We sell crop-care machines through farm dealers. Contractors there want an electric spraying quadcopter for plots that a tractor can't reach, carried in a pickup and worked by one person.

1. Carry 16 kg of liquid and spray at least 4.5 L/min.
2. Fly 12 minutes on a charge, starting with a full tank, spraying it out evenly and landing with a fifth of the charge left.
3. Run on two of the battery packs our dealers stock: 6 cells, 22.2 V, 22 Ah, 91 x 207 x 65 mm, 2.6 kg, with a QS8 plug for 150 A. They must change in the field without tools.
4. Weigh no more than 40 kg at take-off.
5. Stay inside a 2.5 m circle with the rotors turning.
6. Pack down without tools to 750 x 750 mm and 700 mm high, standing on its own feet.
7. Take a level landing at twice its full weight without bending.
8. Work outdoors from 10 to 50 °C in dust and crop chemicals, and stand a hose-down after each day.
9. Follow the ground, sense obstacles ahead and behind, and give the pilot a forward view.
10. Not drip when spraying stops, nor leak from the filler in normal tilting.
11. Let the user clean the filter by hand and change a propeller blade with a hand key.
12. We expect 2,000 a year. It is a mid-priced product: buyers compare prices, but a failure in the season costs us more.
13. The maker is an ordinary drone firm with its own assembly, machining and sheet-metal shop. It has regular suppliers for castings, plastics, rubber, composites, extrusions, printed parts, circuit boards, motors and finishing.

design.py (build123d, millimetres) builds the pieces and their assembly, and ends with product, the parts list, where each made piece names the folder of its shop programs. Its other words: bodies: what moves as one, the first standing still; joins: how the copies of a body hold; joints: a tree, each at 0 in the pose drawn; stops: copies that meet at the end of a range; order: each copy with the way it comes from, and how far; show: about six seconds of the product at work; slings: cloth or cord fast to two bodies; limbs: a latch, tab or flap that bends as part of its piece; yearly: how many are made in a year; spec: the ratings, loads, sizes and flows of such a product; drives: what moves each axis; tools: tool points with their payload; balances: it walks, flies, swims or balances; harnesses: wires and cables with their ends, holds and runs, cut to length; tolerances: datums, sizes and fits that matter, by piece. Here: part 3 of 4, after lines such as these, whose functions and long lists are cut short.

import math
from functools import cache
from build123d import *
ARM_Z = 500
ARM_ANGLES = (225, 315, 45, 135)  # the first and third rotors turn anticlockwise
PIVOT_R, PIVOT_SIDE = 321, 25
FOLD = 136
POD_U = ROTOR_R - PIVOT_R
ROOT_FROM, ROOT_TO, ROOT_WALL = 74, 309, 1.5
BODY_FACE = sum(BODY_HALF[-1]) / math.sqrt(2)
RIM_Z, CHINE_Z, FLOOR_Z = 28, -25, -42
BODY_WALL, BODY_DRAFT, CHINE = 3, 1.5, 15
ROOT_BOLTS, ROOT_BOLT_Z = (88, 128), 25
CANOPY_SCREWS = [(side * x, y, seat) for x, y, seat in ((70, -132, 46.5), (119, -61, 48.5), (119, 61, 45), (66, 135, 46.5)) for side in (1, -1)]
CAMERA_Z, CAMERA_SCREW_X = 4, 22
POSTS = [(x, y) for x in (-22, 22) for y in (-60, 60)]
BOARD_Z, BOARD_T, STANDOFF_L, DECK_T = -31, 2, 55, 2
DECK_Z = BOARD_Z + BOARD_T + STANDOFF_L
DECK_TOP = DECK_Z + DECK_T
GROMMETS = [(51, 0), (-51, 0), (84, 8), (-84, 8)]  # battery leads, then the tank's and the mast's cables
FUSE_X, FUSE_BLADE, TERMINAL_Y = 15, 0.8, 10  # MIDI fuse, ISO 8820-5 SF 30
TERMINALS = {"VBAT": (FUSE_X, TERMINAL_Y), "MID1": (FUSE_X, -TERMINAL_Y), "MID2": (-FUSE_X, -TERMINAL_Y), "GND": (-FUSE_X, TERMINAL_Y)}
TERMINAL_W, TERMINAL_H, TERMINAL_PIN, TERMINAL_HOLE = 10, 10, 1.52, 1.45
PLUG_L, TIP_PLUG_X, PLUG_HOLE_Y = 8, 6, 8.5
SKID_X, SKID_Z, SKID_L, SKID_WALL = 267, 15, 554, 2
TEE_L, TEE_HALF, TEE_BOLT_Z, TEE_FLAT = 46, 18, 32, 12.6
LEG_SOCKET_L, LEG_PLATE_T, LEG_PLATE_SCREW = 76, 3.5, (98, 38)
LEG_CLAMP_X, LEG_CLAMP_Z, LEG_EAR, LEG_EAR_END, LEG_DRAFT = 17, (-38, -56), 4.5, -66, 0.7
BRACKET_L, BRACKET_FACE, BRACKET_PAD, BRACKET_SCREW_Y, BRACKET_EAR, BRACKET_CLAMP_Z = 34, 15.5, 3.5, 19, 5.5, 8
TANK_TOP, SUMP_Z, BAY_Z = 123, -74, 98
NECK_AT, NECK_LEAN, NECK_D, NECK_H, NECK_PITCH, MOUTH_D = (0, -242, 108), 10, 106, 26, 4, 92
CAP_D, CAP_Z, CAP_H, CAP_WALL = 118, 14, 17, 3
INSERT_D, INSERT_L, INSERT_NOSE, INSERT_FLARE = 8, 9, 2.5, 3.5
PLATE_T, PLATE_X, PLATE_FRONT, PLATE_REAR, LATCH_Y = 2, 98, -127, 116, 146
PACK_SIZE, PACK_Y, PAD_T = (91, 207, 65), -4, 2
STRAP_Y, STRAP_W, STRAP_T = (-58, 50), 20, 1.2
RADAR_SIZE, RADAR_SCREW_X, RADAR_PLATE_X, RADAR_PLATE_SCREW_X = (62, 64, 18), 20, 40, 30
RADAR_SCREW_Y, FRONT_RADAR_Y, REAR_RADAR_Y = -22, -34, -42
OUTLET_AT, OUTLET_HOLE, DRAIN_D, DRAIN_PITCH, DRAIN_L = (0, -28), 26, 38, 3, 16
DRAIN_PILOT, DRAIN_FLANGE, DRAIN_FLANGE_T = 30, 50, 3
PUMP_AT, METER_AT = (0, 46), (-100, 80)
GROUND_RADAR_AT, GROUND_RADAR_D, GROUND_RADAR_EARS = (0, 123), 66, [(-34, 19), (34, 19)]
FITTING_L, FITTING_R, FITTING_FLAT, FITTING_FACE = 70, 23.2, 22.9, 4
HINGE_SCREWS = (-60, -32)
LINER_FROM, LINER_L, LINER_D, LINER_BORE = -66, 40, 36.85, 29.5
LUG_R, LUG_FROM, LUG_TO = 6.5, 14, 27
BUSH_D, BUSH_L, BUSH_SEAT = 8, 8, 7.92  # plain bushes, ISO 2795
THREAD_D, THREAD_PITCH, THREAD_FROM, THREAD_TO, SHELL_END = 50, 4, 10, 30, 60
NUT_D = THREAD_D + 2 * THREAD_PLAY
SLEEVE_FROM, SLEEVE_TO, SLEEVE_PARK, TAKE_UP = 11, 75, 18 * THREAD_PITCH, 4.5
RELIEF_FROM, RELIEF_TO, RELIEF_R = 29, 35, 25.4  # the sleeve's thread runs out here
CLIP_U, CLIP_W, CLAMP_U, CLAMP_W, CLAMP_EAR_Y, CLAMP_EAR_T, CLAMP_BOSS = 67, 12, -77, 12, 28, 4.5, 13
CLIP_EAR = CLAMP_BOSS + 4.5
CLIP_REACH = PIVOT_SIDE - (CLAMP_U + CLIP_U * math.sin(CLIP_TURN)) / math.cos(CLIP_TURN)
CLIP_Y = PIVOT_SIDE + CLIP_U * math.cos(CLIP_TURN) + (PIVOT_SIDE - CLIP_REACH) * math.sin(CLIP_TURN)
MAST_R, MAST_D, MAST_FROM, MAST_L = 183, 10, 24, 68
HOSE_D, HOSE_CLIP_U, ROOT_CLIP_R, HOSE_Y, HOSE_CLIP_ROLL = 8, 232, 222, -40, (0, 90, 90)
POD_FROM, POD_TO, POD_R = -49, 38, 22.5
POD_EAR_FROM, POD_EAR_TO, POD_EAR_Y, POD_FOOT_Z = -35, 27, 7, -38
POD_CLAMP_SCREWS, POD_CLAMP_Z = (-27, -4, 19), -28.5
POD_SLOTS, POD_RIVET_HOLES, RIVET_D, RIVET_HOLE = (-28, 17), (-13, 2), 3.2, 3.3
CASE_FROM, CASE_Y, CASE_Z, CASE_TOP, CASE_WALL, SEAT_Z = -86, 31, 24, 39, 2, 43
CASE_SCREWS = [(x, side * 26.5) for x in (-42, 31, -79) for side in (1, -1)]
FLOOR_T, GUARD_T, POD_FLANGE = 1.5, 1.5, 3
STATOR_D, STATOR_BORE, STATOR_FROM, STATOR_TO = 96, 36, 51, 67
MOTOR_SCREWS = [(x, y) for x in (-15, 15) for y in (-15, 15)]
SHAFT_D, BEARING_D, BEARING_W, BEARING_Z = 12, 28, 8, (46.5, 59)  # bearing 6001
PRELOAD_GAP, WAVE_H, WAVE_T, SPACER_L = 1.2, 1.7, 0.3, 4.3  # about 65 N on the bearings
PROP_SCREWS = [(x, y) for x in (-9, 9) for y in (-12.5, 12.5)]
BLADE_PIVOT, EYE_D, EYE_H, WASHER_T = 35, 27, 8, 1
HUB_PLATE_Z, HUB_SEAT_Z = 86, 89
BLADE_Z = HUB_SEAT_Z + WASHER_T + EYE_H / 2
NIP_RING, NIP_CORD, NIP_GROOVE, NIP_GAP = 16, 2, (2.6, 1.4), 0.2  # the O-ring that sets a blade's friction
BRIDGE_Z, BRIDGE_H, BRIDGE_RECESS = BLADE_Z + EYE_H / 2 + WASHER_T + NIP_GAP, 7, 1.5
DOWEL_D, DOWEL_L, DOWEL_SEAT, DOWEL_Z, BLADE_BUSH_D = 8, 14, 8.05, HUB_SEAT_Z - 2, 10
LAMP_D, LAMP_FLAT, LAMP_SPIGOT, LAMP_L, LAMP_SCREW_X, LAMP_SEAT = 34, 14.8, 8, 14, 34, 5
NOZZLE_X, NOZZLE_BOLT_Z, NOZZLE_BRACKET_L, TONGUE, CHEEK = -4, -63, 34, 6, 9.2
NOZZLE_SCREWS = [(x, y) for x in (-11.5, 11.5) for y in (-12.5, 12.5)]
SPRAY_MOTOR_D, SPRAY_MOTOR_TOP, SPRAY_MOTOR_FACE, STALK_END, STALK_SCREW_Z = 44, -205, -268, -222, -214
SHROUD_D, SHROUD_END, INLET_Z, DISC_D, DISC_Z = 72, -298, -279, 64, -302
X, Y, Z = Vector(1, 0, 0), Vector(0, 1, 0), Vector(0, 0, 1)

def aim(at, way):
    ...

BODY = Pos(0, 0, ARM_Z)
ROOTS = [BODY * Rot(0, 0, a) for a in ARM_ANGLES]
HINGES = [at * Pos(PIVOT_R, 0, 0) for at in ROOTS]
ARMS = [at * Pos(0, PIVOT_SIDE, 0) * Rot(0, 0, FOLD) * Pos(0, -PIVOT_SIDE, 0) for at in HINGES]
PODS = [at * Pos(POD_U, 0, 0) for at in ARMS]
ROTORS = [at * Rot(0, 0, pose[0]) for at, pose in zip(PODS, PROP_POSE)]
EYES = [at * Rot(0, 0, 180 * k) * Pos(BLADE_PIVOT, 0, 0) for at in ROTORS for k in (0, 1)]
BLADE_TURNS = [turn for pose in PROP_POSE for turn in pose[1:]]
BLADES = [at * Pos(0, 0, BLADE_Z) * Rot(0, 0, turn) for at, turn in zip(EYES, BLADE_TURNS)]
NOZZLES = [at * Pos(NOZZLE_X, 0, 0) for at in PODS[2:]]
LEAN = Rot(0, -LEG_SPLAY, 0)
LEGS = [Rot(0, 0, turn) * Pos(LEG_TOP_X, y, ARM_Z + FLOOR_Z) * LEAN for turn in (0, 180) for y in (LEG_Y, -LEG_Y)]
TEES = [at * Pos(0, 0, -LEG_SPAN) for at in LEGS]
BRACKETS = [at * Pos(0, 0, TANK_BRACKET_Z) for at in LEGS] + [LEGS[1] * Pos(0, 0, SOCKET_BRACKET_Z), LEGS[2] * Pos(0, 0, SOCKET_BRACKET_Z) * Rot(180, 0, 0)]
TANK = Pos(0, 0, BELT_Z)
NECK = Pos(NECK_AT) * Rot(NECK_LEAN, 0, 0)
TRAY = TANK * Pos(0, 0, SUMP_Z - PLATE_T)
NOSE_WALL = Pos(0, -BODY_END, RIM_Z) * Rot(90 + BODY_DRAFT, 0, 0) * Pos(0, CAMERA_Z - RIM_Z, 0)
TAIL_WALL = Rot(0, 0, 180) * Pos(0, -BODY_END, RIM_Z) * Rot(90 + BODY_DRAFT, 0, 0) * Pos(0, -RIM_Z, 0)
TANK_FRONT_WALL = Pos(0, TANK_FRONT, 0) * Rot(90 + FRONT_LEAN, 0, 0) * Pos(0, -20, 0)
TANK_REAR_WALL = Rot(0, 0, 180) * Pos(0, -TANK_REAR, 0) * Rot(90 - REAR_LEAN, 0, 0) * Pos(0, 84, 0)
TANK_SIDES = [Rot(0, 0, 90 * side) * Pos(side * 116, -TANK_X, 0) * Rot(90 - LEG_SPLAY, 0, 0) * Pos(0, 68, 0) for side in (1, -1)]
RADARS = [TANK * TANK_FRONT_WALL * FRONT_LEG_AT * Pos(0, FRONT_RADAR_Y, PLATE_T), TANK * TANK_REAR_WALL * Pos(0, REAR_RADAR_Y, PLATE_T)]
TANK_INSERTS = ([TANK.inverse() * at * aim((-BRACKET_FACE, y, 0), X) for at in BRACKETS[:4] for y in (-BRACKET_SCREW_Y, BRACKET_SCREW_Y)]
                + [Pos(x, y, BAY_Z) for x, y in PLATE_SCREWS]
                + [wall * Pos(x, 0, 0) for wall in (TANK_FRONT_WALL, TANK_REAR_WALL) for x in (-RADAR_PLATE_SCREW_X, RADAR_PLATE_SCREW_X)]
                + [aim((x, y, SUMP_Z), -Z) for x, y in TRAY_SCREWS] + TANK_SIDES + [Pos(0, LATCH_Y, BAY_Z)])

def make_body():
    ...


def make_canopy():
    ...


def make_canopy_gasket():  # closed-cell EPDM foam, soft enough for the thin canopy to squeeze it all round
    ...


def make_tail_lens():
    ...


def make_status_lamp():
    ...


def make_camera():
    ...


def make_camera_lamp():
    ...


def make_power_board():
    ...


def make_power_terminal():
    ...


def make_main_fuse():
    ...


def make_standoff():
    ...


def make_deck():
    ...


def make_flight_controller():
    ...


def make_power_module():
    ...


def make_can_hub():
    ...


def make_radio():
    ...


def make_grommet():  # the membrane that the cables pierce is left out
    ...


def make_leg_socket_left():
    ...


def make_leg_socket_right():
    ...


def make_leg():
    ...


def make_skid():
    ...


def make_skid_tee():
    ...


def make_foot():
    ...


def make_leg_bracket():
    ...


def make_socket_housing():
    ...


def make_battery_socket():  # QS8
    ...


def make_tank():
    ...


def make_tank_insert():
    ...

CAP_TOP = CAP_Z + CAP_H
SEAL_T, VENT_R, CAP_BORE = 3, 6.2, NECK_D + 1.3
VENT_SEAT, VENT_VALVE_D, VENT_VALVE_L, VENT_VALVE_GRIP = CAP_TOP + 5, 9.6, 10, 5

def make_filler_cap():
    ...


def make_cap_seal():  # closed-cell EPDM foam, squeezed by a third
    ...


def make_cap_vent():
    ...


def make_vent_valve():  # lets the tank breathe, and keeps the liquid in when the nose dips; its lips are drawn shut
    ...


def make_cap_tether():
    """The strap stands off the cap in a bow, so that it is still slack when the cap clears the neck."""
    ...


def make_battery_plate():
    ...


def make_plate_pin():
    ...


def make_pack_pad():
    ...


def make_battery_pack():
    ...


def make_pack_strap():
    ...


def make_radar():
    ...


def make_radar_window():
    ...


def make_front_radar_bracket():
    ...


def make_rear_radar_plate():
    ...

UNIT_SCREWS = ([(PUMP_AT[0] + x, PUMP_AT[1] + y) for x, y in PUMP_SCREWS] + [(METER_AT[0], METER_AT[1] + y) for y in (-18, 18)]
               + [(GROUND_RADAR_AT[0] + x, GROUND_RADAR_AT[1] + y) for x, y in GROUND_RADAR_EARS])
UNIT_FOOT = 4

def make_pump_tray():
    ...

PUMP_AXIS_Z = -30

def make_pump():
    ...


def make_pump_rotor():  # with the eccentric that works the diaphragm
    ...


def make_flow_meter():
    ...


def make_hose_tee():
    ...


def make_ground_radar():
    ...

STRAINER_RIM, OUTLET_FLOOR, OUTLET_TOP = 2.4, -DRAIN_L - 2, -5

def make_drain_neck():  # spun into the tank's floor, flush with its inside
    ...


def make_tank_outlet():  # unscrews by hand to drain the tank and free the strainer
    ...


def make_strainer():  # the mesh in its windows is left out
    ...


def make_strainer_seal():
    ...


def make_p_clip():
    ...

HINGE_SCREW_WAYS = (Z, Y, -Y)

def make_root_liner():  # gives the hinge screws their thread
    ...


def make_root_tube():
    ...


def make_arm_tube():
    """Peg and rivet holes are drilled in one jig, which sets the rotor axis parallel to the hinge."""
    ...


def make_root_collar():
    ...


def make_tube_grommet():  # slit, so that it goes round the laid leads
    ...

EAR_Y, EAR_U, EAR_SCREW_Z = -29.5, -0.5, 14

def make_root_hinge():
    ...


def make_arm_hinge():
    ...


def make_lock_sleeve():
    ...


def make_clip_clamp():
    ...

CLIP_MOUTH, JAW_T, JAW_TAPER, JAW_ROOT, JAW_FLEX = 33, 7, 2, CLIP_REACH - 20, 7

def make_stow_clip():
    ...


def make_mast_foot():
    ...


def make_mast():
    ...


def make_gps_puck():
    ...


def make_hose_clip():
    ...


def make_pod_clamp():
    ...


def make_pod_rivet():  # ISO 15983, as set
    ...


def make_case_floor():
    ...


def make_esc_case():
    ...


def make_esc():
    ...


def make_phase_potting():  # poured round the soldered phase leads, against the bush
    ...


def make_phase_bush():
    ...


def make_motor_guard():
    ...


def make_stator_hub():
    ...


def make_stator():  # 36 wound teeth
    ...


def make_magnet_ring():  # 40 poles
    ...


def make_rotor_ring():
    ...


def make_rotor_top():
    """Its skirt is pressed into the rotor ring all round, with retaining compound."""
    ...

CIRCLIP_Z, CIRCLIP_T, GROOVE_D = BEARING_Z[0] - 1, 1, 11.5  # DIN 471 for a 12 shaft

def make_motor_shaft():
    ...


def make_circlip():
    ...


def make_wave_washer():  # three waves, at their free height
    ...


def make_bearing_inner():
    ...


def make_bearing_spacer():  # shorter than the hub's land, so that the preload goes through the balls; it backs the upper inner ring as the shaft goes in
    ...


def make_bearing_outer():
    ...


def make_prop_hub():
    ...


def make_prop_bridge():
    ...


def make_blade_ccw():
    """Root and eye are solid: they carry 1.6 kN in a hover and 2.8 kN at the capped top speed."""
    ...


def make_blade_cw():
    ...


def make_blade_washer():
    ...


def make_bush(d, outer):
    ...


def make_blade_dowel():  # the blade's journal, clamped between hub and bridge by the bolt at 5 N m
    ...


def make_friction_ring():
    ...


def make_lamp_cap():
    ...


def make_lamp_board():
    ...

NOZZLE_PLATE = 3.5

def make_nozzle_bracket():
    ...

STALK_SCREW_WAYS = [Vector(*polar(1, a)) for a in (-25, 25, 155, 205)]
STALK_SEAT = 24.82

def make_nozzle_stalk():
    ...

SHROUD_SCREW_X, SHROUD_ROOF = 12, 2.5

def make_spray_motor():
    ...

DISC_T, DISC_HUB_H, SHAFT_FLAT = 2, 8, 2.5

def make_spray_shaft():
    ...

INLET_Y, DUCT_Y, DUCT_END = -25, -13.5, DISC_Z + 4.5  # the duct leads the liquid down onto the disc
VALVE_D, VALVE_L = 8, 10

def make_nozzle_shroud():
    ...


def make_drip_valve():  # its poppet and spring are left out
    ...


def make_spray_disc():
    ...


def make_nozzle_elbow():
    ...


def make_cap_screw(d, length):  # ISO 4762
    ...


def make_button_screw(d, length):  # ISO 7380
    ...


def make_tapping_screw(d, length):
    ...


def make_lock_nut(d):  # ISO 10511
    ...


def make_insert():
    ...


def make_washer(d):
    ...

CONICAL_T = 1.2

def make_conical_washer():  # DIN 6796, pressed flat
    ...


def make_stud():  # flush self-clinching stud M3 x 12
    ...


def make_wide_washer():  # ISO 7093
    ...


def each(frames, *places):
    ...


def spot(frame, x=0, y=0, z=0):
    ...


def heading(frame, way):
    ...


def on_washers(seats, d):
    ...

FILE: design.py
def leg_clamp_seats(face):
    return [at * aim((LEG_CLAMP_X, side * (LEG_EAR + (z + 2 - LEG_EAR_END) * math.tan(math.radians(LEG_DRAFT))), z), side * Y) for at, side in zip(LEGS, (face, -face) * 2) for z in LEG_CLAMP_Z]


ALONG = Plane.YZ.location
ON_DECK = BODY * Pos(0, 0, DECK_TOP)
BAY = TANK * Pos(0, 0, BAY_Z)
MAST = ROOTS[2] * Pos(MAST_R, 0, 0)
SKIDS = [Rot(0, 0, turn) * Pos(SKID_X, 0, SKID_Z) * LEAN for turn in (0, 180)]
PACKS = [BAY * Pos(side * (PACK_SIZE[0] + 1) / 2, PACK_Y, PLATE_T + PAD_T) for side in (1, -1)]
P_CLIPS = [TANK * at * Rot(0, 0, turn) for at, turn in zip(TANK_SIDES, (0, 215))]
CLIPS = each(HINGES, Pos(CLAMP_U, CLIP_Y, 0) * Rot(0, 0, FOLD - 90))
COLLARS = each(HINGES, Pos(CLAMP_U, 0, 0)) + [MAST * Rot(90, 0, 0)]
EAR_SEATS = each(COLLARS, *[aim((0, -CLAMP_EAR_Y, side * CLAMP_EAR_T), side * Z) for side in (1, -1)])
PIVOT_SEATS = each(HINGES, *[aim((0, PIVOT_SIDE, side * LUG_TO), side * Z) for side in (1, -1)])
TERMINAL_TOP = BOARD_Z + BOARD_T + TERMINAL_H
LUG_SEATS = [BODY * Pos(x, y, TERMINAL_TOP + (FUSE_BLADE if y < 0 else 0)) for x, y in TERMINALS.values()]
HOSE_CLIPS = [at * Rot(roll, 0, 0) for at, roll in zip(each(ARMS[2:], Pos(HOSE_CLIP_U, 0, 0)) + [ROOTS[3] * Pos(ROOT_CLIP_R, 0, 0)], HOSE_CLIP_ROLL)]
LAMPS = each(PODS, Pos(POD_TO, 0, 0) * ALONG)
LEG_PLATE_SCREWS = [(i * LEG_PLATE_SCREW[0], j * LEG_PLATE_SCREW[1]) for i in (1, -1) for j in (1, -1)]
ROOT_BOLT_SEATS = each(ROOTS, *[Pos(x, 0, ROOT_BOLT_Z) for x in ROOT_BOLTS])
LEG_PLATE_SEATS = [BODY * Pos(x, y, FLOOR_Z + BODY_WALL) for x, y in LEG_PLATE_SCREWS]
LEG_PLATE_NUT_SEATS = [aim((at.position.X, at.position.Y, ARM_Z + FLOOR_Z - LEG_PLATE_T), -Z) for at in ROOT_BOLT_SEATS + LEG_PLATE_SEATS]
PAD_SCREWS = [aim((BRACKET_PAD - BRACKET_FACE, y, 0), X) for y in (-BRACKET_SCREW_Y, BRACKET_SCREW_Y)]
AT = {
    "Body": [BODY],
    "Body insert": [BODY * Pos(x, y, RIM_Z) for x, y, _ in CANOPY_SCREWS] + [BODY * Pos(x, y, BOARD_Z) for x, y in POSTS],
    "Grommet": [BODY * Pos(x, y, FLOOR_Z) for x, y in GROMMETS],
    "Canopy": [BODY],
    "Canopy gasket": [BODY * Pos(0, 0, RIM_Z)],
    "Canopy screw, nylon patch": [BODY * Pos(spot) for spot in CANOPY_SCREWS],
    "Tail lens": [BODY * TAIL_WALL],
    "Status lamp": [BODY * TAIL_WALL],
    "Camera": [BODY * NOSE_WALL],
    "Camera lamp": [BODY * NOSE_WALL * Pos(x, -1, 19) for x in (-31, 31)],
    "Camera screw, nylon patch": [BODY * NOSE_WALL * aim((x, 0, -BODY_WALL), -Z) for x in (-CAMERA_SCREW_X, CAMERA_SCREW_X)],
    "Power board": [BODY * Pos(0, 0, BOARD_Z)],
    "Power terminal": [BODY * Pos(x, y, BOARD_Z + BOARD_T) for x, y in TERMINALS.values()],
    "Main fuse": [BODY * Pos(0, -TERMINAL_Y, TERMINAL_TOP)],
    "Terminal spring washer": LUG_SEATS,
    "Terminal screw": each(LUG_SEATS, Pos(0, 0, CONICAL_T)),
    "Standoff": [BODY * Pos(x, y, BOARD_Z + BOARD_T) for x, y in POSTS],
    "Deck": [BODY * Pos(0, 0, DECK_Z)],
    "Deck screw, thread lock": [BODY * Pos(x, y, DECK_TOP) for x, y in POSTS],
    "Flight controller": [ON_DECK],
    "Power module": [ON_DECK * Pos(-25, 90)],
    "CAN hub": [ON_DECK * Pos(24, 90)],

    "Radio": [ON_DECK * Pos(0, -90)],
    "Leg socket left": LEGS[::2],
    "Leg socket right": LEGS[1::2],
    "Root washer": ROOT_BOLT_SEATS + LEG_PLATE_SEATS + LEG_PLATE_NUT_SEATS,
    "Leg plate screw": on_washers(LEG_PLATE_SEATS, 4),
    "Root bolt": on_washers(ROOT_BOLT_SEATS, 4),
    "Leg plate nut": on_washers(LEG_PLATE_NUT_SEATS, 4),
    "Leg": LEGS,
    "Leg clamp washer": leg_clamp_seats(1) + leg_clamp_seats(-1),
    "Leg clamp screw": on_washers(leg_clamp_seats(1), 3),
    "Leg clamp nut": on_washers(leg_clamp_seats(-1), 3),
    "Leg bracket": BRACKETS,
    "Bracket clamp screw, thread lock": each(BRACKETS, *[aim((LEG_CLAMP_X, -BRACKET_EAR, z), -Y) for z in (-BRACKET_CLAMP_Z, BRACKET_CLAMP_Z)]),
    "Socket housing": BRACKETS[4:],
    "Battery socket": BRACKETS[4:],
    "Socket screw, thread lock": each(BRACKETS[4:], *PAD_SCREWS),
    "Skid tee": TEES,
    "Skid": SKIDS,
    "Tee bolt": each(TEES, *[aim((TEE_FLAT, 0, z), X) for z in (0, TEE_BOLT_Z)]),
    "Tee nut": each(TEES, *[aim((-TEE_FLAT, 0, z), -X) for z in (0, TEE_BOLT_Z)]),
    "Foot": each(SKIDS, *[aim((0, side * SKID_L / 2, 0), side * Y) for side in (1, -1)]),
    "Tank": [TANK],
    "Tank insert": [TANK * at for at in TANK_INSERTS],
    "Tank washer": each(BRACKETS[:4], *PAD_SCREWS),
    "Tank screw, thread lock": on_washers(each(BRACKETS[:4], *PAD_SCREWS), 4),
    "Filler cap": [TANK * NECK],
    "Cap seal": [TANK * NECK * Pos(0, 0, CAP_TOP - CAP_WALL - SEAL_T)],
    "Cap vent": [TANK * NECK],
    "Vent valve": [TANK * NECK * Pos(0, 0, VENT_SEAT)],
    "Cap tether": [TANK * NECK],
    "Battery plate": [BAY],
    "Plate pin": [BAY * Pos(0, LATCH_Y, PLATE_T)],
    "Plate screw, thread lock": [TANK * at * Pos(0, 0, PLATE_T) for at in TANK_INSERTS[8:-1]],
    "Pack pad": [BAY * Pos(x, PACK_Y + y, PLATE_T) for x in (-50, 50) for y in (-96, 101)],
    "Battery pack": PACKS,
    "Pack strap": [BAY * Pos(0, y, 0) for y in STRAP_Y],
    "Front radar bracket": [TANK * TANK_FRONT_WALL],
    "Rear radar plate": [TANK * TANK_REAR_WALL],
    "Obstacle radar": RADARS,
    "Radar window": RADARS,
    "Radar screw, nylon patch": each(RADARS, *[aim((x, RADAR_SCREW_Y, -PLATE_T), -Z) for x in (-RADAR_SCREW_X, RADAR_SCREW_X)]),
    "Pump tray": [TRAY],
    "Pump": [TRAY * Pos(PUMP_AT)],
    "Pump rotor": [TRAY * Pos(*PUMP_AT, PUMP_AXIS_Z)],
    "Flow meter": [TRAY * Pos(METER_AT)],
    "Hose tee": [TRAY * Pos(METER_AT)],
    "Ground radar": [TRAY * Pos(GROUND_RADAR_AT)],
    "Tray stud": [TRAY * aim((x, y, PLATE_T), -Z) for x, y in UNIT_SCREWS],
    "Unit nut": [TRAY * aim((x, y, -UNIT_FOOT), -Z) for x, y in UNIT_SCREWS],
    "Drain neck": [TANK * Pos(*OUTLET_AT, SUMP_Z)],
    "Tank outlet": [TANK * Pos(*OUTLET_AT, SUMP_Z)],
    "Strainer": [TANK * Pos(*OUTLET_AT, SUMP_Z + OUTLET_FLOOR)],
    "Strainer seal": [TANK * Pos(*OUTLET_AT, SUMP_Z + OUTLET_FLOOR)],
    "P-clip": P_CLIPS,
    "Root tube": ROOTS,
    "Root liner": each(HINGES, Pos(LINER_FROM, 0, 0) * ALONG),
    "Tube grommet": each(ROOTS, Pos(ROOT_FROM, 0, 0) * ALONG) + each(PODS, Pos(TIP_PLUG_X, 0, 0) * ALONG * Rot(0, 0, -90)),
    "Root collar": each(ROOTS, Pos(BODY_FACE, 0, 0) * ALONG),
    "Clip clamp": COLLARS[:4],
    "Stow clip": CLIPS,
    "Clip bolt": each(CLIPS, Pos(0, 0, CLIP_EAR)),
    "Clip nut": each(CLIPS, aim((0, 0, -CLIP_EAR), -Z)),
    "Ear washer": EAR_SEATS,
    "Ear screw": on_washers(EAR_SEATS[::2], 3),
    "Ear nut": on_washers(EAR_SEATS[1::2], 3),
    "Mast foot": COLLARS[4:],
    "Mast": [MAST * Pos(0, 0, MAST_FROM)],
    "GPS puck": [MAST * Pos(0, 0, MAST_FROM + MAST_L) * Rot(0, 0, -ARM_ANGLES[2])],
    "Root hinge": HINGES,
    "Hinge screw, thread lock": each(HINGES, *[aim(X * u + out * FITTING_FLAT, out) for out in HINGE_SCREW_WAYS for u in HINGE_SCREWS]),
    "Hinge ear screw": each(HINGES, *[aim((EAR_U, EAR_Y + 0.15, z), -Y) for z in (-EAR_SCREW_Z, EAR_SCREW_Z)]),
    "Pivot bush": each(HINGES, Pos(0, PIVOT_SIDE, LUG_TO - BUSH_L), aim((0, PIVOT_SIDE, BUSH_L - LUG_TO), -Z)),
    "Pivot washer": PIVOT_SEATS,
    "Pivot bolt": on_washers(PIVOT_SEATS[::2], 5),
    "Pivot nut": on_washers(PIVOT_SEATS[1::2], 5),
    "Arm hinge": ARMS,
    "Arm tube": ARMS,
    "Lock sleeve": each(ARMS, Pos(SLEEVE_PARK, 0, 0) * ALONG),
    "Hose clip": each(HOSE_CLIPS, ALONG),
    "Pod clamp": PODS,
    "Pod clamp screw, thread lock": each(PODS, *[aim((x, -POD_EAR_Y, POD_CLAMP_Z), -Y) for x in POD_CLAMP_SCREWS]),
    "Pod rivet": each(PODS, *[aim((x, side * (POD_R - 0.05), 0), side * Y) for side in (1, -1) for x in POD_RIVET_HOLES]),
    "Case floor": each(PODS, Pos(0, 0, POD_R)),
    "ESC": each(PODS, Pos(0, 0, CASE_Z)),
    "ESC case": PODS,
    "Phase bush": each(PODS, Pos(0, 0, CASE_TOP)),
    "Phase potting": each(PODS, Pos(0, 0, CASE_Z)),
    "Case screw, thread lock": each(PODS, *[aim((x, y, POD_R - POD_FLANGE), -Z) for x, y in CASE_SCREWS[:4]]),
    "Floor screw, thread lock": each(PODS, *[aim((x, y, POD_R), -Z) for x, y in CASE_SCREWS[4:]]),
    "Motor guard": each(PODS, Pos(0, 0, SEAT_Z)),
    "Stator hub": PODS,
    "Motor screw, thread lock": each(PODS, *[aim((x, y, SEAT_Z - 3), -Z) for x, y in MOTOR_SCREWS]),
    "Stator": PODS,
    "Bearing outer": each(PODS, *[Pos(0, 0, z) for z in BEARING_Z]),
    "Bearing inner": each(PODS, *[Pos(0, 0, z) for z in BEARING_Z]),
    "Bearing spacer": [at * Pos(0, 0, BEARING_Z[0] + BEARING_W) for at in PODS],
    "Magnet ring": ROTORS,
    "Rotor ring": ROTORS,
    "Rotor top": ROTORS,
    "Motor shaft": ROTORS,
    "Wave washer": each(ROTORS, Pos(0, 0, STATOR_TO + PRELOAD_GAP / 2)),
    "Circlip": each(ROTORS, Pos(0, 0, CIRCLIP_Z)),
    "Prop hub": ROTORS,
    "Hub screw, thread lock": each(ROTORS, *[Pos(x, y, HUB_PLATE_Z) for x, y in PROP_SCREWS]),
    "Blade washer": each(EYES, Pos(0, 0, HUB_SEAT_Z), Pos(0, 0, BLADE_Z + EYE_H / 2)),
    "Blade CCW": BLADES[0:2] + BLADES[4:6],
    "Blade CW": BLADES[2:4] + BLADES[6:8],
    "Blade bush": each(BLADES, Pos(0, 0, -BUSH_L / 2)),
    "Blade dowel": each(EYES, Pos(0, 0, DOWEL_Z)),
    "Friction ring": each(EYES, Pos(0, 0, BRIDGE_Z + (NIP_GROOVE[1] - NIP_GAP) / 2)),
    "Prop bridge": each(ROTORS, Pos(0, 0, BRIDGE_Z)),
    "Blade bolt 12.9, thread lock": each(EYES, Pos(0, 0, BRIDGE_Z + BRIDGE_H - BRIDGE_RECESS)),
    "Lamp cap": LAMPS,
    "Lamp board": each(LAMPS, Pos(0, 0, LAMP_SEAT - 1.6)),
    "Lamp screw": each(PODS, *[aim((LAMP_SCREW_X, side * (POD_R - 0.05), 0), side * Y) for side in (1, -1)]),
    "Nozzle bracket": NOZZLES,
    "Nozzle bracket screw, thread lock": each(NOZZLES, *[aim((x, y, POD_FOOT_Z - NOZZLE_PLATE), -Z) for x, y in NOZZLE_SCREWS]),
    "Nozzle stalk": NOZZLES,
    "Stalk bolt": each(NOZZLES, aim((0, CHEEK + 1.6, NOZZLE_BOLT_Z), Y)),
    "Stalk washer": each(NOZZLES, aim((0, CHEEK, NOZZLE_BOLT_Z), Y)),
    "Stalk nut": each(NOZZLES, aim((0, -CHEEK, NOZZLE_BOLT_Z), -Y)),
    "Spray motor": NOZZLES,
    "Spray shaft": NOZZLES,
    "Stalk screw, thread lock": each(NOZZLES, *[aim(out * STALK_SEAT + Z * STALK_SCREW_Z, out) for out in STALK_SCREW_WAYS]),
    "Nozzle shroud": NOZZLES,
    "Shroud screw, thread lock": each(NOZZLES, *[aim((x, 0, SPRAY_MOTOR_FACE - SHROUD_ROOF), -Z) for x in (-SHROUD_SCREW_X, SHROUD_SCREW_X)]),
    "Nozzle elbow": NOZZLES,
    "Anti-drip valve": each(NOZZLES, Pos(0, DUCT_Y, DUCT_END)),
    "Spray disc": each(NOZZLES, Pos(0, 0, DISC_Z)),
    "Disc screw, thread lock": each(NOZZLES, aim((0, 0, DISC_Z), -Z)),
}

if __name__ == "__main__":
    assembly = Compound(children=[
        *[at * make_body() for at in AT["Body"]],  # Body
        *[at * make_insert() for at in AT["Body insert"]],  # Body insert
        *[at * make_grommet() for at in AT["Grommet"]],  # Grommet
        *[at * make_canopy() for at in AT["Canopy"]],  # Canopy
        *[at * make_canopy_gasket() for at in AT["Canopy gasket"]],  # Canopy gasket
        *[at * make_cap_screw(3, 25) for at in AT["Canopy screw, nylon patch"]],  # Canopy screw, nylon patch
        *[at * make_tail_lens() for at in AT["Tail lens"]],  # Tail lens
        *[at * make_status_lamp() for at in AT["Status lamp"]],  # Status lamp
        *[at * make_camera() for at in AT["Camera"]],  # Camera
        *[at * make_camera_lamp() for at in AT["Camera lamp"]],  # Camera lamp
        *[at * make_cap_screw(3, 8) for at in AT["Camera screw, nylon patch"]],  # Camera screw, nylon patch
        *[at * make_power_board() for at in AT["Power board"]],  # Power board
        *[at * make_power_terminal() for at in AT["Power terminal"]],  # Power terminal
        *[at * make_main_fuse() for at in AT["Main fuse"]],  # Main fuse
        *[at * make_conical_washer() for at in AT["Terminal spring washer"]],  # Terminal spring washer
        *[at * make_cap_screw(5, 8) for at in AT["Terminal screw"]],  # Terminal screw
        *[at * make_standoff() for at in AT["Standoff"]],  # Standoff
        *[at * make_deck() for at in AT["Deck"]],  # Deck
        *[at * make_cap_screw(3, 8) for at in AT["Deck screw, thread lock"]],  # Deck screw, thread lock
        *[at * make_flight_controller() for at in AT["Flight controller"]],  # Flight controller
        *[at * make_power_module() for at in AT["Power module"]],  # Power module
        *[at * make_can_hub() for at in AT["CAN hub"]],  # CAN hub
        *[at * make_radio() for at in AT["Radio"]],  # Radio
        *[at * make_leg_socket_left() for at in AT["Leg socket left"]],  # Leg socket left
        *[at * make_leg_socket_right() for at in AT["Leg socket right"]],  # Leg socket right
        *[at * make_washer(4) for at in AT["Root washer"]],  # Root washer
        *[at * make_cap_screw(4, 14) for at in AT["Leg plate screw"]],  # Leg plate screw
        *[at * make_cap_screw(4, 80) for at in AT["Root bolt"]],  # Root bolt
        *[at * make_lock_nut(4) for at in AT["Leg plate nut"]],  # Leg plate nut
        *[at * make_leg() for at in AT["Leg"]],  # Leg
        *[at * make_washer(3) for at in AT["Leg clamp washer"]],  # Leg clamp washer
        *[at * make_cap_screw(3, 16) for at in AT["Leg clamp screw"]],  # Leg clamp screw
        *[at * make_lock_nut(3) for at in AT["Leg clamp nut"]],  # Leg clamp nut
        *[at * make_leg_bracket() for at in AT["Leg bracket"]],  # Leg bracket
        *[at * make_cap_screw(3, 12) for at in AT["Bracket clamp screw, thread lock"]],  # Bracket clamp screw, thread lock
        *[at * make_socket_housing() for at in AT["Socket housing"]],  # Socket housing
        *[at * make_battery_socket() for at in AT["Battery socket"]],  # Battery socket
        *[at * make_cap_screw(4, 8) for at in AT["Socket screw, thread lock"]],  # Socket screw, thread lock
        *[at * make_skid_tee() for at in AT["Skid tee"]],  # Skid tee
        *[at * make_skid() for at in AT["Skid"]],  # Skid
        *[at * make_cap_screw(3, 30) for at in AT["Tee bolt"]],  # Tee bolt
        *[at * make_lock_nut(3) for at in AT["Tee nut"]],  # Tee nut
        *[at * make_foot() for at in AT["Foot"]],  # Foot
        *[at * make_tank() for at in AT["Tank"]],  # Tank
        *[at * make_tank_insert() for at in AT["Tank insert"]],  # Tank insert
        *[at * make_washer(4) for at in AT["Tank washer"]],  # Tank washer
        *[at * make_cap_screw(4, 10) for at in AT["Tank screw, thread lock"]],  # Tank screw, thread lock
        *[at * make_filler_cap() for at in AT["Filler cap"]],  # Filler cap
        *[at * make_cap_seal() for at in AT["Cap seal"]],  # Cap seal
        *[at * make_cap_vent() for at in AT["Cap vent"]],  # Cap vent
        *[at * make_vent_valve() for at in AT["Vent valve"]],  # Vent valve
        *[at * make_cap_tether() for at in AT["Cap tether"]],  # Cap tether
        *[at * make_battery_plate() for at in AT["Battery plate"]],  # Battery plate
        *[at * make_plate_pin() for at in AT["Plate pin"]],  # Plate pin
        *[at * make_button_screw(4, 8) for at in AT["Plate screw, thread lock"]],  # Plate screw, thread lock
        *[at * make_pack_pad() for at in AT["Pack pad"]],  # Pack pad
        *[at * make_battery_pack() for at in AT["Battery pack"]],  # Battery pack
        *[at * make_pack_strap() for at in AT["Pack strap"]],  # Pack strap
        *[at * make_front_radar_bracket() for at in AT["Front radar bracket"]],  # Front radar bracket
        *[at * make_rear_radar_plate() for at in AT["Rear radar plate"]],  # Rear radar plate
        *[at * make_radar() for at in AT["Obstacle radar"]],  # Obstacle radar
        *[at * make_radar_window() for at in AT["Radar window"]],  # Radar window
        *[at * make_cap_screw(3, 8) for at in AT["Radar screw, nylon patch"]],  # Radar screw, nylon patch
        *[at * make_pump_tray() for at in AT["Pump tray"]],  # Pump tray
        *[at * make_pump() for at in AT["Pump"]],  # Pump
        *[at * make_pump_rotor() for at in AT["Pump rotor"]],  # Pump rotor
        *[at * make_flow_meter() for at in AT["Flow meter"]],  # Flow meter
        *[at * make_hose_tee() for at in AT["Hose tee"]],  # Hose tee
        *[at * make_ground_radar() for at in AT["Ground radar"]],  # Ground radar
        *[at * make_stud() for at in AT["Tray stud"]],  # Tray stud
        *[at * make_lock_nut(3) for at in AT["Unit nut"]],  # Unit nut
        *[at * make_drain_neck() for at in AT["Drain neck"]],  # Drain neck
        *[at * make_tank_outlet() for at in AT["Tank outlet"]],  # Tank outlet
        *[at * make_strainer() for at in AT["Strainer"]],  # Strainer
        *[at * make_strainer_seal() for at in AT["Strainer seal"]],  # Strainer seal
        *[at * make_p_clip() for at in AT["P-clip"]],  # P-clip
        *[at * make_root_tube() for at in AT["Root tube"]],  # Root tube
        *[at * make_root_liner() for at in AT["Root liner"]],  # Root liner
        *[at * make_tube_grommet() for at in AT["Tube grommet"]],  # Tube grommet
        *[at * make_root_collar() for at in AT["Root collar"]],  # Root collar
        *[at * make_clip_clamp() for at in AT["Clip clamp"]],  # Clip clamp
        *[at * make_stow_clip() for at in AT["Stow clip"]],  # Stow clip
        *[at * make_cap_screw(3, 40) for at in AT["Clip bolt"]],  # Clip bolt
        *[at * make_lock_nut(3) for at in AT["Clip nut"]],  # Clip nut
        *[at * make_washer(3) for at in AT["Ear washer"]],  # Ear washer
        *[at * make_cap_screw(3, 16) for at in AT["Ear screw"]],  # Ear screw
        *[at * make_lock_nut(3) for at in AT["Ear nut"]],  # Ear nut
        *[at * make_mast_foot() for at in AT["Mast foot"]],  # Mast foot
        *[at * make_mast() for at in AT["Mast"]],  # Mast
        *[at * make_gps_puck() for at in AT["GPS puck"]],  # GPS puck
        *[at * make_root_hinge() for at in AT["Root hinge"]],  # Root hinge
        *[at * make_button_screw(3, 8) for at in AT["Hinge screw, thread lock"]],  # Hinge screw, thread lock
        *[at * make_tapping_screw(2.9, 9.5) for at in AT["Hinge ear screw"]],  # Hinge ear screw
        *[at * make_bush(5, BUSH_D) for at in AT["Pivot bush"]],  # Pivot bush
        *[at * make_washer(5) for at in AT["Pivot washer"]],  # Pivot washer
        *[at * make_cap_screw(5, 65) for at in AT["Pivot bolt"]],  # Pivot bolt
        *[at * make_lock_nut(5) for at in AT["Pivot nut"]],  # Pivot nut
        *[at * make_arm_hinge() for at in AT["Arm hinge"]],  # Arm hinge
        *[at * make_arm_tube() for at in AT["Arm tube"]],  # Arm tube
        *[at * make_lock_sleeve() for at in AT["Lock sleeve"]],  # Lock sleeve
        *[at * make_hose_clip() for at in AT["Hose clip"]],  # Hose clip
        *[at * make_pod_clamp() for at in AT["Pod clamp"]],  # Pod clamp
        *[at * make_cap_screw(4, 14) for at in AT["Pod clamp screw, thread lock"]],  # Pod clamp screw, thread lock
        *[at * make_pod_rivet() for at in AT["Pod rivet"]],  # Pod rivet
        *[at * make_case_floor() for at in AT["Case floor"]],  # Case floor
        *[at * make_esc() for at in AT["ESC"]],  # ESC
        *[at * make_esc_case() for at in AT["ESC case"]],  # ESC case
        *[at * make_phase_bush() for at in AT["Phase bush"]],  # Phase bush
        *[at * make_phase_potting() for at in AT["Phase potting"]],  # Phase potting
        *[at * make_cap_screw(3, 10) for at in AT["Case screw, thread lock"]],  # Case screw, thread lock
        *[at * make_cap_screw(3, 8) for at in AT["Floor screw, thread lock"]],  # Floor screw, thread lock
        *[at * make_motor_guard() for at in AT["Motor guard"]],  # Motor guard
        *[at * make_stator_hub() for at in AT["Stator hub"]],  # Stator hub
        *[at * make_cap_screw(4, 10) for at in AT["Motor screw, thread lock"]],  # Motor screw, thread lock
        *[at * make_stator() for at in AT["Stator"]],  # Stator
        *[at * make_bearing_outer() for at in AT["Bearing outer"]],  # Bearing outer
        *[at * make_bearing_inner() for at in AT["Bearing inner"]],  # Bearing inner
        *[at * make_bearing_spacer() for at in AT["Bearing spacer"]],  # Bearing spacer
        *[at * make_magnet_ring() for at in AT["Magnet ring"]],  # Magnet ring
        *[at * make_rotor_ring() for at in AT["Rotor ring"]],  # Rotor ring
        *[at * make_rotor_top() for at in AT["Rotor top"]],  # Rotor top
        *[at * make_motor_shaft() for at in AT["Motor shaft"]],  # Motor shaft
        *[at * make_wave_washer() for at in AT["Wave washer"]],  # Wave washer
        *[at * make_circlip() for at in AT["Circlip"]],  # Circlip
        *[at * make_prop_hub() for at in AT["Prop hub"]],  # Prop hub
        *[at * make_cap_screw(4, 14) for at in AT["Hub screw, thread lock"]],  # Hub screw, thread lock
        *[at * make_blade_washer() for at in AT["Blade washer"]],  # Blade washer
        *[at * make_blade_ccw() for at in AT["Blade CCW"]],  # Blade CCW
        *[at * make_blade_cw() for at in AT["Blade CW"]],  # Blade CW
        *[at * make_bush(DOWEL_D, BLADE_BUSH_D) for at in AT["Blade bush"]],  # Blade bush
        *[at * make_blade_dowel() for at in AT["Blade dowel"]],  # Blade dowel
        *[at * make_friction_ring() for at in AT["Friction ring"]],  # Friction ring
        *[at * make_prop_bridge() for at in AT["Prop bridge"]],  # Prop bridge
        *[at * make_cap_screw(6, 25) for at in AT["Blade bolt 12.9, thread lock"]],  # Blade bolt 12.9, thread lock
        *[at * make_lamp_cap() for at in AT["Lamp cap"]],  # Lamp cap
        *[at * make_lamp_board() for at in AT["Lamp board"]],  # Lamp board
        *[at * make_tapping_screw(2.2, 6.5) for at in AT["Lamp screw"]],  # Lamp screw
        *[at * make_nozzle_bracket() for at in AT["Nozzle bracket"]],  # Nozzle bracket
        *[at * make_cap_screw(3, 8) for at in AT["Nozzle bracket screw, thread lock"]],  # Nozzle bracket screw, thread lock
        *[at * make_nozzle_stalk() for at in AT["Nozzle stalk"]],  # Nozzle stalk
        *[at * make_button_screw(6, 30) for at in AT["Stalk bolt"]],  # Stalk bolt
        *[at * make_wide_washer() for at in AT["Stalk washer"]],  # Stalk washer
        *[at * make_lock_nut(6) for at in AT["Stalk nut"]],  # Stalk nut
        *[at * make_spray_motor() for at in AT["Spray motor"]],  # Spray motor
        *[at * make_spray_shaft() for at in AT["Spray shaft"]],  # Spray shaft
        *[at * make_button_screw(3, 8) for at in AT["Stalk screw, thread lock"]],  # Stalk screw, thread lock
        *[at * make_nozzle_shroud() for at in AT["Nozzle shroud"]],  # Nozzle shroud
        *[at * make_cap_screw(3, 8) for at in AT["Shroud screw, thread lock"]],  # Shroud screw, thread lock
        *[at * make_nozzle_elbow() for at in AT["Nozzle elbow"]],  # Nozzle elbow
        *[at * make_drip_valve() for at in AT["Anti-drip valve"]],  # Anti-drip valve
        *[at * make_spray_disc() for at in AT["Spray disc"]],  # Spray disc
        *[at * make_button_screw(3, 8) for at in AT["Disc screw, thread lock"]],  # Disc screw, thread lock
    ])


# Pieces
def made(folder, material, finish, **more):
    return {"folder": folder, "material": material, "finish": finish, **more}


def unit(name, material, finish, grams, **more):
    return {"bought": name, "material": material, "finish": finish, "grams": grams, **more}


def stainless(name):
    return {"bought": name, "material": "stainless steel 304", "finish": "stainless steel"}


def tapped(d, at, way, depth):
    return {"male": False, "d": d, "pitch": {3: 0.5, 4: 0.7, 5: 0.8}[d], "from": list(Vector(at)), "to": list(Vector(at) + way * depth)}


NYLON, ALLOY, EXTRUDED, SHEET, CAST = "PA6-GF30", "aluminium 6061-T6", "aluminium 6063-T6", "aluminium 5052-H32", "aluminium A380"
BLACK, RUBBER, ANODISED, SILVER, PAINTED = "#202123 plastic", "black rubber", "#1b1c1e anodised", "aluminium", "#d2d3d1 paint"
CAMERA = "FPV camera with two LED lamps 12 V 4 W"
SOCKET = "QS8 anti-spark socket, 150 A lasting and 300 A peak, with AWG4 leads, in a mounting housing"
RADAR = "obstacle radar 24 GHz 12 V 2 W, CAN, sealed"
PUMP = "diaphragm pump with brushless motor and driver 44 V 60 W, 5 L/min, 3.5 bar"
MOTOR = "frameless outrunner motor 9616, 110 rpm/V, 44 V, sensorless, potted"
SPRAY_MOTOR = "sealed brushless atomiser motor 44 V 150 W, 16000 rpm, with driver and an IP67 M12 socket for 8 A"
STRAINER = "thimble strainer 24 x 50, 50 mesh, with an EPDM sealing rim"
SHELL_THREAD = {"male": True, "d": THREAD_D, "pitch": THREAD_PITCH, "from": [THREAD_FROM, 0, 0], "to": [THREAD_TO, 0, 0]}
PIECES = {
    "Body": made("body", NYLON, BLACK),
    "Body insert": {"bought": "INSERT M3x5"},
    "Grommet": unit("cable grommet 19 x 24 x 3", "rubber EPDM", RUBBER, 2),
    "Canopy": made("canopy", "ASA", "#c2142f plastic"),
    "Canopy gasket": made("canopy_gasket", "foam", RUBBER),
    "Canopy screw, nylon patch": stainless("ISO4762 M3x25"),
    "Tail lens": made("tail_lens", "PC", "clear"),
    "Status lamp": unit("RGB status lamp module 5 V 1 W", "PC", "light grey plastic", 8),
    "Camera": unit(CAMERA, "ABS", BLACK, 70, threads=[tapped(3, (x, 0, 0), Z, 7) for x in (-CAMERA_SCREW_X, CAMERA_SCREW_X)]),
    "Camera lamp": unit(CAMERA, "PC", "#e2dcb4 plastic", 2),
    "Camera screw, nylon patch": stainless("ISO4762 M3x8"),
    "Power board": made("power_board", "FR4", "green"),
    "Power terminal": unit("tinned press-fit terminal M5, 16 pins, 180 A", "brass", "tin", 8, threads=[tapped(5, (0, 0, TERMINAL_H), -Z, TERMINAL_H - 1)]),
    "Main fuse": unit("bolt-down MIDI fuse 150 A 70 V", "copper", "dark grey plastic", 4),
    "Terminal spring washer": unit("conical spring washer DIN 6796 M5", "stainless spring steel 301", "stainless steel", 0.7),
    "Terminal screw": stainless("ISO4762 M5x8"),
    "Standoff": unit("hexagon standoff M3 x 55, male and female", ALLOY, "aluminium", 4, threads=[{**tapped(3, (0, 0, 0), -Z, 7), "male": True}, tapped(3, (0, 0, STANDOFF_L), -Z, 9)]),
    "Deck": made("deck", "phenolic laminate", BLACK),
    "Deck screw, thread lock": stainless("ISO4762 M3x8"),
    "Flight controller": unit("agricultural flight controller 5 V 3 W, three inertial units and two barometers", ALLOY, "dark grey paint", 87),
    "Power module": unit("power module, 12 to 60 V in, 5 V 3 A and 12 V 3 A out, fused", "ABS", BLACK, 41),
    "CAN hub": unit("CAN hub 12 V", "ABS", BLACK, 35),
    "Radio": unit("2.4 GHz control and video receiver 12 V 3 W with built-in aerials", "ABS", BLACK, 45),
    "Leg socket left": made("leg_socket_left", NYLON, BLACK),
    "Leg socket right": made("leg_socket_right", NYLON, BLACK),
    "Root washer": stainless("ISO7089 M4"),
    "Leg plate screw": stainless("ISO4762 M4x14"),
    "Root bolt": stainless("ISO4762 M4x80"),
    "Leg plate nut": stainless("ISO10511 M4"),
    "Leg": made("leg", ALLOY, ANODISED),
    "Leg clamp washer": stainless("ISO7089 M3"),
    "Leg clamp screw": stainless("ISO4762 M3x16"),
    "Leg clamp nut": stainless("ISO10511 M3"),
    "Leg bracket": made("leg_bracket", EXTRUDED, ANODISED),
    "Bracket clamp screw, thread lock": stainless("ISO4762 M3x12"),
    "Socket housing": unit(SOCKET, "PA6", BLACK, 20, threads=[tapped(4, (-BRACKET_FACE, y, 0), -X, 5.5) for y in (-BRACKET_SCREW_Y, BRACKET_SCREW_Y)]),
    "Battery socket": unit(SOCKET, "PA6", "#e0a01e plastic", 18),
    "Socket screw, thread lock": stainless("ISO4762 M4x8"),
    "Skid tee": made("skid_tee", NYLON, BLACK),
    "Skid": made("skid", ALLOY, ANODISED),
    "Tee bolt": stainless("ISO4762 M3x30"),
    "Tee nut": stainless("ISO10511 M3"),
    "Foot": made("foot", "rubber EPDM", RUBBER),
    "Tank": made("tank", "HDPE", "#ecece8 plastic", threads=[{"male": True, "d": NECK_D, "pitch": NECK_PITCH, "from": spot(NECK, 0, 0, CAP_Z), "to": spot(NECK, 0, 0, NECK_H)}]),
    "Tank insert": unit("knurled blind insert M4 x 9 with a flared head", "brass", "brass", 4.3, threads=[tapped(4, (0, 0, 0), -Z, INSERT_L - 1)]),
    "Tank washer": stainless("ISO7089 M4"),
    "Tank screw, thread lock": stainless("ISO4762 M4x10"),
    "Filler cap": made("filler_cap", "PP", BLACK, threads=[{"male": False, "d": NECK_D, "pitch": NECK_PITCH, "from": [0, 0, CAP_Z], "to": [0, 0, CAP_TOP - CAP_WALL]}]),
    "Cap seal": made("cap_seal", "foam", RUBBER),
    "Cap vent": made("cap_vent", "PP", BLACK),
    "Vent valve": unit("push-in two-way breather valve 9.6 x 10, opens at 3 mbar inward and 25 mbar outward", "rubber EPDM", RUBBER, 0.4),
    "Cap tether": made("cap_tether", "rubber EPDM", RUBBER),
    "Battery plate": made("battery_plate", SHEET, ANODISED),
    "Plate pin": made("plate_pin", "stainless steel 303", "stainless steel"),
    "Plate screw, thread lock": stainless("ISO7380 M4x8"),

    "Pack pad": made("pack_pad", "rubber EPDM", "dark grey rubber"),
    "Battery pack": unit("lithium polymer battery 6S 22.2 V 22 Ah 25C with AWG4 lead and QS8 plug", "ABS", "#2c2d30 plastic", 2600),
    "Pack strap": unit("hook-and-loop battery strap 20 x 600", "fabric", "black fabric", 14),
    "Front radar bracket": made("front_radar_bracket", SHEET, ANODISED),
    "Rear radar plate": made("rear_radar_plate", SHEET, ANODISED),
    "Obstacle radar": unit(RADAR, "ABS", BLACK, 80, threads=[tapped(3, (x, RADAR_SCREW_Y, 0), Z, 8) for x in (-RADAR_SCREW_X, RADAR_SCREW_X)]),
    "Radar window": unit(RADAR, "ABS", "#5c5d5c plastic", 8),
    "Radar screw, nylon patch": stainless("ISO4762 M3x8"),
    "Pump tray": made("pump_tray", SHEET, ANODISED),
    "Pump": unit(PUMP, "PA6", BLACK, 300),
    "Pump rotor": unit(PUMP, "steel", "steel", 90),
    "Flow meter": unit("turbine flow meter 5 V, 0.3 to 10 L/min, 8 mm push-in ports", "acetal (POM)", BLACK, 45),
    "Hose tee": unit("push-in stem tee for 8 mm hose", "acetal (POM)", BLACK, 10),
    "Ground radar": unit("terrain-following radar 24 GHz 12 V 1.5 W, CAN", "ABS", BLACK, 75),
    "Tray stud": stainless("STUD M3x12"),
    "Unit nut": stainless("ISO10511 M3"),
    "Drain neck": unit("spin-weld neck with a 38 x 3 thread", "HDPE", "#ecece8 plastic", 12,
                       threads=[{"male": True, "d": DRAIN_D, "pitch": DRAIN_PITCH, "from": [0, 0, -DRAIN_FLANGE_T], "to": [0, 0, -DRAIN_L]}]),
    "Tank outlet": unit("screw cap 38 x 3 with a swivel elbow for 12 mm hose", "PP", BLACK, 20,
                        threads=[{"male": False, "d": DRAIN_D, "pitch": DRAIN_PITCH, "from": [0, 0, OUTLET_TOP], "to": [0, 0, OUTLET_FLOOR]}]),
    "Strainer": unit(STRAINER, "PP", "blue plastic", 5),
    "Strainer seal": unit(STRAINER, "rubber EPDM", RUBBER, 1.5),
    "P-clip": unit("nylon P-clip for 8 mm hose", "PA6", BLACK, 1),
    "Root tube": made("root_tube", ALLOY, ANODISED),
    "Root liner": made("root_liner", ALLOY, SILVER),
    "Tube grommet": unit("slit foam cable plug 37 x 10 x 8", "foam", RUBBER, 2),
    "Root collar": made("root_collar", "rubber EPDM", RUBBER),
    "Clip clamp": made("clip_clamp", NYLON, BLACK),
    "Stow clip": made("stow_clip", "acetal (POM)", BLACK),
    "Clip bolt": stainless("ISO4762 M3x40"),
    "Clip nut": stainless("ISO10511 M3"),
    "Ear washer": stainless("ISO7089 M3"),
    "Ear screw": stainless("ISO4762 M3x16"),
    "Ear nut": stainless("ISO10511 M3"),
    "Mast foot": made("mast_foot", NYLON, BLACK),
    "Mast": made("mast", EXTRUDED, ANODISED),
    "GPS puck": unit("satellite receiver with compass 5 V 0.5 W", "ABS", "white plastic", 45),
    "Root hinge": made("root_hinge", NYLON, BLACK, threads=[SHELL_THREAD]),
    "Hinge screw, thread lock": stainless("ISO7380 M3x8"),
    "Hinge ear screw": stainless("TAPPING 2.9x9.5"),
    "Pivot bush": unit("sintered bronze bush ISO 2795 5 x 8 x 8", "sintered bronze", "brass", 1.7),
    "Pivot washer": stainless("ISO7089 M5"),
    "Pivot bolt": stainless("ISO4762 M5x65"),
    "Pivot nut": stainless("ISO7040 M5"),
    "Arm hinge": made("arm_hinge", NYLON, BLACK, threads=[SHELL_THREAD]),
    "Arm tube": unit("roll-wrapped carbon fibre tube 40 x 37 x 377, cut and drilled", "carbon fibre", "#26272a plastic", 106),
    "Lock sleeve": made("lock_sleeve", NYLON, BLACK, threads=[{"male": False, "d": NUT_D, "pitch": THREAD_PITCH, "from": [0, 0, SLEEVE_FROM + 1], "to": [0, 0, RELIEF_FROM]}]),
    "Hose clip": made("hose_clip", "TPU", BLACK),
    "Pod clamp": made("pod_clamp", EXTRUDED, SILVER),
    "Pod clamp screw, thread lock": stainless("ISO4762 M4x14"),
    "Pod rivet": unit("blind rivet ISO 15983 3.2 x 8", "stainless steel 304", "stainless steel", 0.5, set=True),
    "Case floor": made("case_floor", SHEET, SILVER),
    "ESC": unit("potted sensorless FOC speed controller 12 to 14S, 40 A lasting, 120 A peak, 5 V lamp output", ALLOY, BLACK, 120),
    "ESC case": made("esc_case", CAST, PAINTED),
    "Phase bush": unit("three-hole cable seal 16, for 5.3 mm leads", "rubber EPDM", RUBBER, 0.7),
    "Phase potting": unit("neutral-cure silicone potting compound, 4 ml", "silicone", "dark grey rubber", 5),
    "Case screw, thread lock": stainless("ISO4762 M3x10"),
    "Floor screw, thread lock": stainless("ISO4762 M3x8"),
    "Motor guard": made("motor_guard", SHEET, SILVER),
    "Stator hub": made("stator_hub", ALLOY, SILVER),
    "Motor screw, thread lock": stainless("ISO4762 M4x10"),
    "Stator": unit(MOTOR, "electrical steel", "copper", 520),
    "Bearing outer": {"bought": "BEARING 6001"},
    "Bearing inner": {"bought": "BEARING 6001"},
    "Bearing spacer": unit("distance ring 12.1 x 16 x 4.3", "stainless steel 304", "stainless steel", 2.9),
    "Magnet ring": unit(MOTOR, "NdFeB", "steel", 72),
    "Rotor ring": made("rotor_ring", "mild steel S235", "black paint"),
    "Rotor top": made("rotor_top", CAST, PAINTED),
    "Motor shaft": made("motor_shaft", "stainless steel 420", "stainless steel"),
    "Wave washer": unit("wave spring washer 12.3 x 16.5 x 0.3, 1.7 free", "stainless spring steel 301", "steel", 0.25, flexible=True),
    "Circlip": unit("circlip DIN 471 12 x 1", "stainless spring steel 301", "steel", 0.6, flexible=True),
    "Prop hub": made("prop_hub", CAST, PAINTED),
    "Hub screw, thread lock": stainless("ISO4762 M4x14"),
    "Blade washer": made("blade_washer", "acetal (POM)", "white plastic"),
    "Blade CCW": made("blade_ccw", NYLON, "#3b3c3d plastic"),
    "Blade CW": made("blade_cw", NYLON, "#3b3c3d plastic"),
    "Blade bush": unit("bronze bush ISO 4379 8 x 10 x 8", "phosphor bronze", "brass", 2),
    "Blade dowel": unit("hardened and ground hollow dowel 8 x 6.2 x 14", "stainless steel 420", "stainless steel", 2.2),
    "Friction ring": {"bought": f"ORING {NIP_RING}x{NIP_CORD}", "material": "rubber EPDM", "finish": RUBBER},
    "Prop bridge": made("prop_bridge", CAST, PAINTED),
    "Blade bolt 12.9, thread lock": {"bought": "ISO4762 M6x25", "material": "alloy steel 42CrMo4", "finish": "zinc steel"},
    "Lamp cap": made("lamp_cap", "PC", "clear"),
    "Lamp board": made("lamp_board", "FR4", "white"),
    "Lamp screw": stainless("TAPPING 2.2x6.5"),
    "Nozzle bracket": made("nozzle_bracket", EXTRUDED, ANODISED),
    "Nozzle bracket screw, thread lock": stainless("ISO4762 M3x8"),
    "Nozzle stalk": made("nozzle_stalk", NYLON, BLACK),
    "Stalk bolt": stainless("ISO7380 M6x30"),
    "Stalk washer": unit("wide washer ISO 7093 M6", "stainless steel 304", "stainless steel", 2.8),
    "Stalk nut": stainless("ISO7040 M6"),
    "Spray motor": unit(SPRAY_MOTOR, ALLOY, ANODISED, 235, threads=[tapped(3, out * (SPRAY_MOTOR_D / 2) + Z * STALK_SCREW_Z, -out, 7) for out in STALK_SCREW_WAYS]
                        + [tapped(3, (x, 0, SPRAY_MOTOR_FACE), Z, 7) for x in (-SHROUD_SCREW_X, SHROUD_SCREW_X)]),
    "Spray shaft": unit(SPRAY_MOTOR, "stainless steel 304", "stainless steel", 13, threads=[tapped(3, (0, 0, DISC_Z + DISC_T), Z, 8)]),
    "Stalk screw, thread lock": stainless("ISO7380 M3x8"),
    "Nozzle shroud": made("nozzle_shroud", "acetal (POM)", BLACK),
    "Shroud screw, thread lock": stainless("ISO4762 M3x8"),
    "Nozzle elbow": unit("swivelling push-in elbow M6 for 8 mm hose", "acetal (POM)", BLACK, 7, threads=[{"male": True, "d": 6, "pitch": 1, "from": [0, INLET_Y, INLET_Z], "to": [0, INLET_Y + 8, INLET_Z]}]),
    "Anti-drip valve": unit("screw-in spring check valve M8 x 10, opens at 0.3 bar, FKM seat, sealing thread", "stainless steel 316", "stainless steel", 2.5,
                            threads=[{"male": True, "d": VALVE_D, "pitch": 1.25, "from": [0, 0, 0], "to": [0, 0, VALVE_L]}]),
    "Spray disc": made("spray_disc", "acetal (POM)", BLACK),
    "Disc screw, thread lock": stainless("ISO7380 M3x8"),
}


def copies(*names):
    return [f"{name}-{k + 1}" for name in names for k in range(len(AT[name]))]


def share(i, parts, *names):
    """The copies that belong to the i-th of so many like sub-assemblies."""
    return [copy for name in names for copy in copies(name)[i * len(AT[name]) // parts:(i + 1) * len(AT[name]) // parts]]


def frame_of(copy):
    name, _, number = copy.rpartition("-")
    return AT[name][int(number) - 1]


def pairs(first, second, how):
    """Each copy of the first piece joined to the copy of the second that carries it."""
    many, few = (copies(name) if isinstance(name, str) else name for name in (first, second))
    return [[copy, few[k * len(few) // len(many)], how] for k, copy in enumerate(many)]


# Bodies, joints and drives
BLADE_COPIES = [f"Blade {hand}-{k}" for first in (1, 3) for hand in ("CCW", "CW") for k in (first, first + 1)]
LEG_SOCKETS = [f"Leg socket {hand}-{k}" for k in (1, 2) for hand in ("left", "right")]
ARM_PIECES = ("Arm hinge", "Arm tube", "Pod clamp", "Pod clamp screw, thread lock", "Pod rivet", "Case floor", "ESC", "ESC case", "Phase bush", "Phase potting", "Case screw, thread lock", "Floor screw, thread lock", "Motor guard", "Stator hub",
              "Motor screw, thread lock", "Stator", "Bearing outer", "Lamp cap", "Lamp board", "Lamp screw")
NOZZLE_PIECES = ("Nozzle bracket", "Nozzle bracket screw, thread lock", "Nozzle stalk", "Stalk bolt", "Stalk washer", "Stalk nut", "Spray motor", "Stalk screw, thread lock", "Nozzle shroud",
                 "Shroud screw, thread lock", "Nozzle elbow", "Anti-drip valve")
ROTOR_PIECES = ("Rotor top", "Bearing inner", "Bearing spacer", "Magnet ring", "Rotor ring", "Motor shaft", "Wave washer", "Circlip", "Prop hub", "Hub screw, thread lock", "Blade washer", "Blade dowel", "Friction ring",
                "Prop bridge", "Blade bolt 12.9, thread lock")
OPEN = {f"fold {n}": -FOLD for n in range(1, 5)}
SPREAD = {f"blade {k + 1}": -turn for k, turn in enumerate(BLADE_TURNS)}
BLADE_STOW, BLADE_STOP, LOCK_TURNS = 94, 118.5, 5
BODIES, JOINTS, STOPS, DRIVES, LIMBS = {"frame": ["Body-1"]}, [], [], [], []


def joint(name, kind, on, moves, frame, at, axis, **more):
    JOINTS.append({"name": name, "type": kind, "on": on, "moves": moves, "at": spot(frame, *at), "axis": heading(frame, axis), **more})


for i, n in enumerate(range(1, 5)):
    BODIES[f"arm {n}"] = share(i, 4, *ARM_PIECES) + [f"Tube grommet-{n + 4}"] + ([f"Hose clip-{i - 1}"] + share(i - 2, 2, *NOZZLE_PIECES) if i > 1 else [])
    BODIES[f"sleeve {n}"] = [f"Lock sleeve-{n}"]
    BODIES[f"rotor {n}"] = share(i, 4, *ROTOR_PIECES)
    joint(f"fold {n}", "hinge", "frame", f"arm {n}", HINGES[i], (0, PIVOT_SIDE, 0), Z, range=[-FOLD, 0], after={f"upper jaw {n}": JAW_FLEX, f"lower jaw {n}": JAW_FLEX},
          holds_by=[f"Stow clip-{n}", f"Arm tube-{n}"])
    # Off its thread the sleeve slides and turns freely. Over its last five turns it screws on both hinge halves and draws its cone tight; at 1.5 degrees of lead it locks itself
    sleeve_free = (HOSE_CLIP_U - 5 if i > 1 else POD_U + CASE_FROM) - SLEEVE_TO - SLEEVE_PARK
    joint(f"lock {n}", "turn-slide", f"arm {n}", f"sleeve {n}", ARMS[i], (SLEEVE_PARK + SHELL_END, 0, 0), X, range=[-SLEEVE_PARK, sleeve_free], after=OPEN)
    joint(f"rotor {n}", "hinge", f"arm {n}", f"rotor {n}", PODS[i], (0, 0, BEARING_Z[1]), Z, after=OPEN)
    STOPS += [{"joint": f"fold {n}", "at": -FOLD, "between": [f"Arm tube-{n}", f"Root hinge-{n}"]}, {"joint": f"fold {n}", "at": 0, "between": [f"Arm tube-{n}", f"Stow clip-{n}"]}]
    for jaw, side in ((f"upper jaw {n}", 1), (f"lower jaw {n}", -1)):
        low, high = sorted((side * 10, side * 30))
        LIMBS.append({"name": jaw, "of": f"Stow clip-{n}", "box": [[JAW_ROOT, -CLIP_W, low], [CLIP_REACH + 25, CLIP_W, high]], "at": spot(CLIPS[i], JAW_ROOT, 0, side * 10),
                      "axis": heading(CLIPS[i], -side * Y), "range": [0, JAW_FLEX]})
    DRIVES.append({"joint": f"rotor {n}", "by": [f"Stator-{n}", f"Magnet ring-{n}"], "rated": 3.5, "peak": 8, "speed": 3900 * 6, "brake": False})  # capped by the speed controller
for k, blade in enumerate(BLADE_COPIES):
    BODIES[f"blade {k + 1}"] = [blade, f"Blade bush-{k + 1}"]
    stowed, swung = (math.copysign(1, BLADE_TURNS[k]) * angle - BLADE_TURNS[k] for angle in (BLADE_STOW, -BLADE_STOP))
    joint(f"blade {k + 1}", "hinge", f"rotor {k // 2 + 1}", f"blade {k + 1}", EYES[k], (0, 0, BLADE_Z), Z, range=sorted((stowed, swung)), after=OPEN, holds_by=[f"Blade washer-{2 * k + 2}", blade])
    STOPS.append({"joint": f"blade {k + 1}", "at": swung, "between": [blade, f"Prop bridge-{k // 2 + 1}"]})
for i, n in enumerate((1, 2)):
    BODIES[f"spray disc {n}"] = share(i, 2, "Spray shaft", "Spray disc", "Disc screw, thread lock")
    joint(f"spray disc {n}", "hinge", f"arm {n + 2}", f"spray disc {n}", NOZZLES[i], (0, 0, SPRAY_MOTOR_FACE), Z)
    DRIVES.append({"joint": f"spray disc {n}", "by": [f"Spray motor-{n}", f"Spray shaft-{n}"], "rated": 0.08, "peak": 0.18, "speed": 16000 * 6, "brake": False})
BODIES["pump rotor"] = ["Pump rotor-1"]
joint("pump", "hinge", "frame", "pump rotor", AT["Pump rotor"][0], (0, 0, 0), X)
DRIVES.append({"joint": "pump", "by": ["Pump-1", "Pump rotor-1"], "rated": 0.14, "peak": 0.4, "speed": 3500 * 6, "brake": False})
BODIES["cap"] = copies("Filler cap", "Cap seal", "Cap vent", "Vent valve")
joint("filler cap", "screw", "frame", "cap", TANK * NECK, (0, 0, NECK_H), Z, pitch=NECK_PITCH, range=[0, 360 * (NECK_H + 1 - CAP_Z) / NECK_PITCH], comes_out=True)
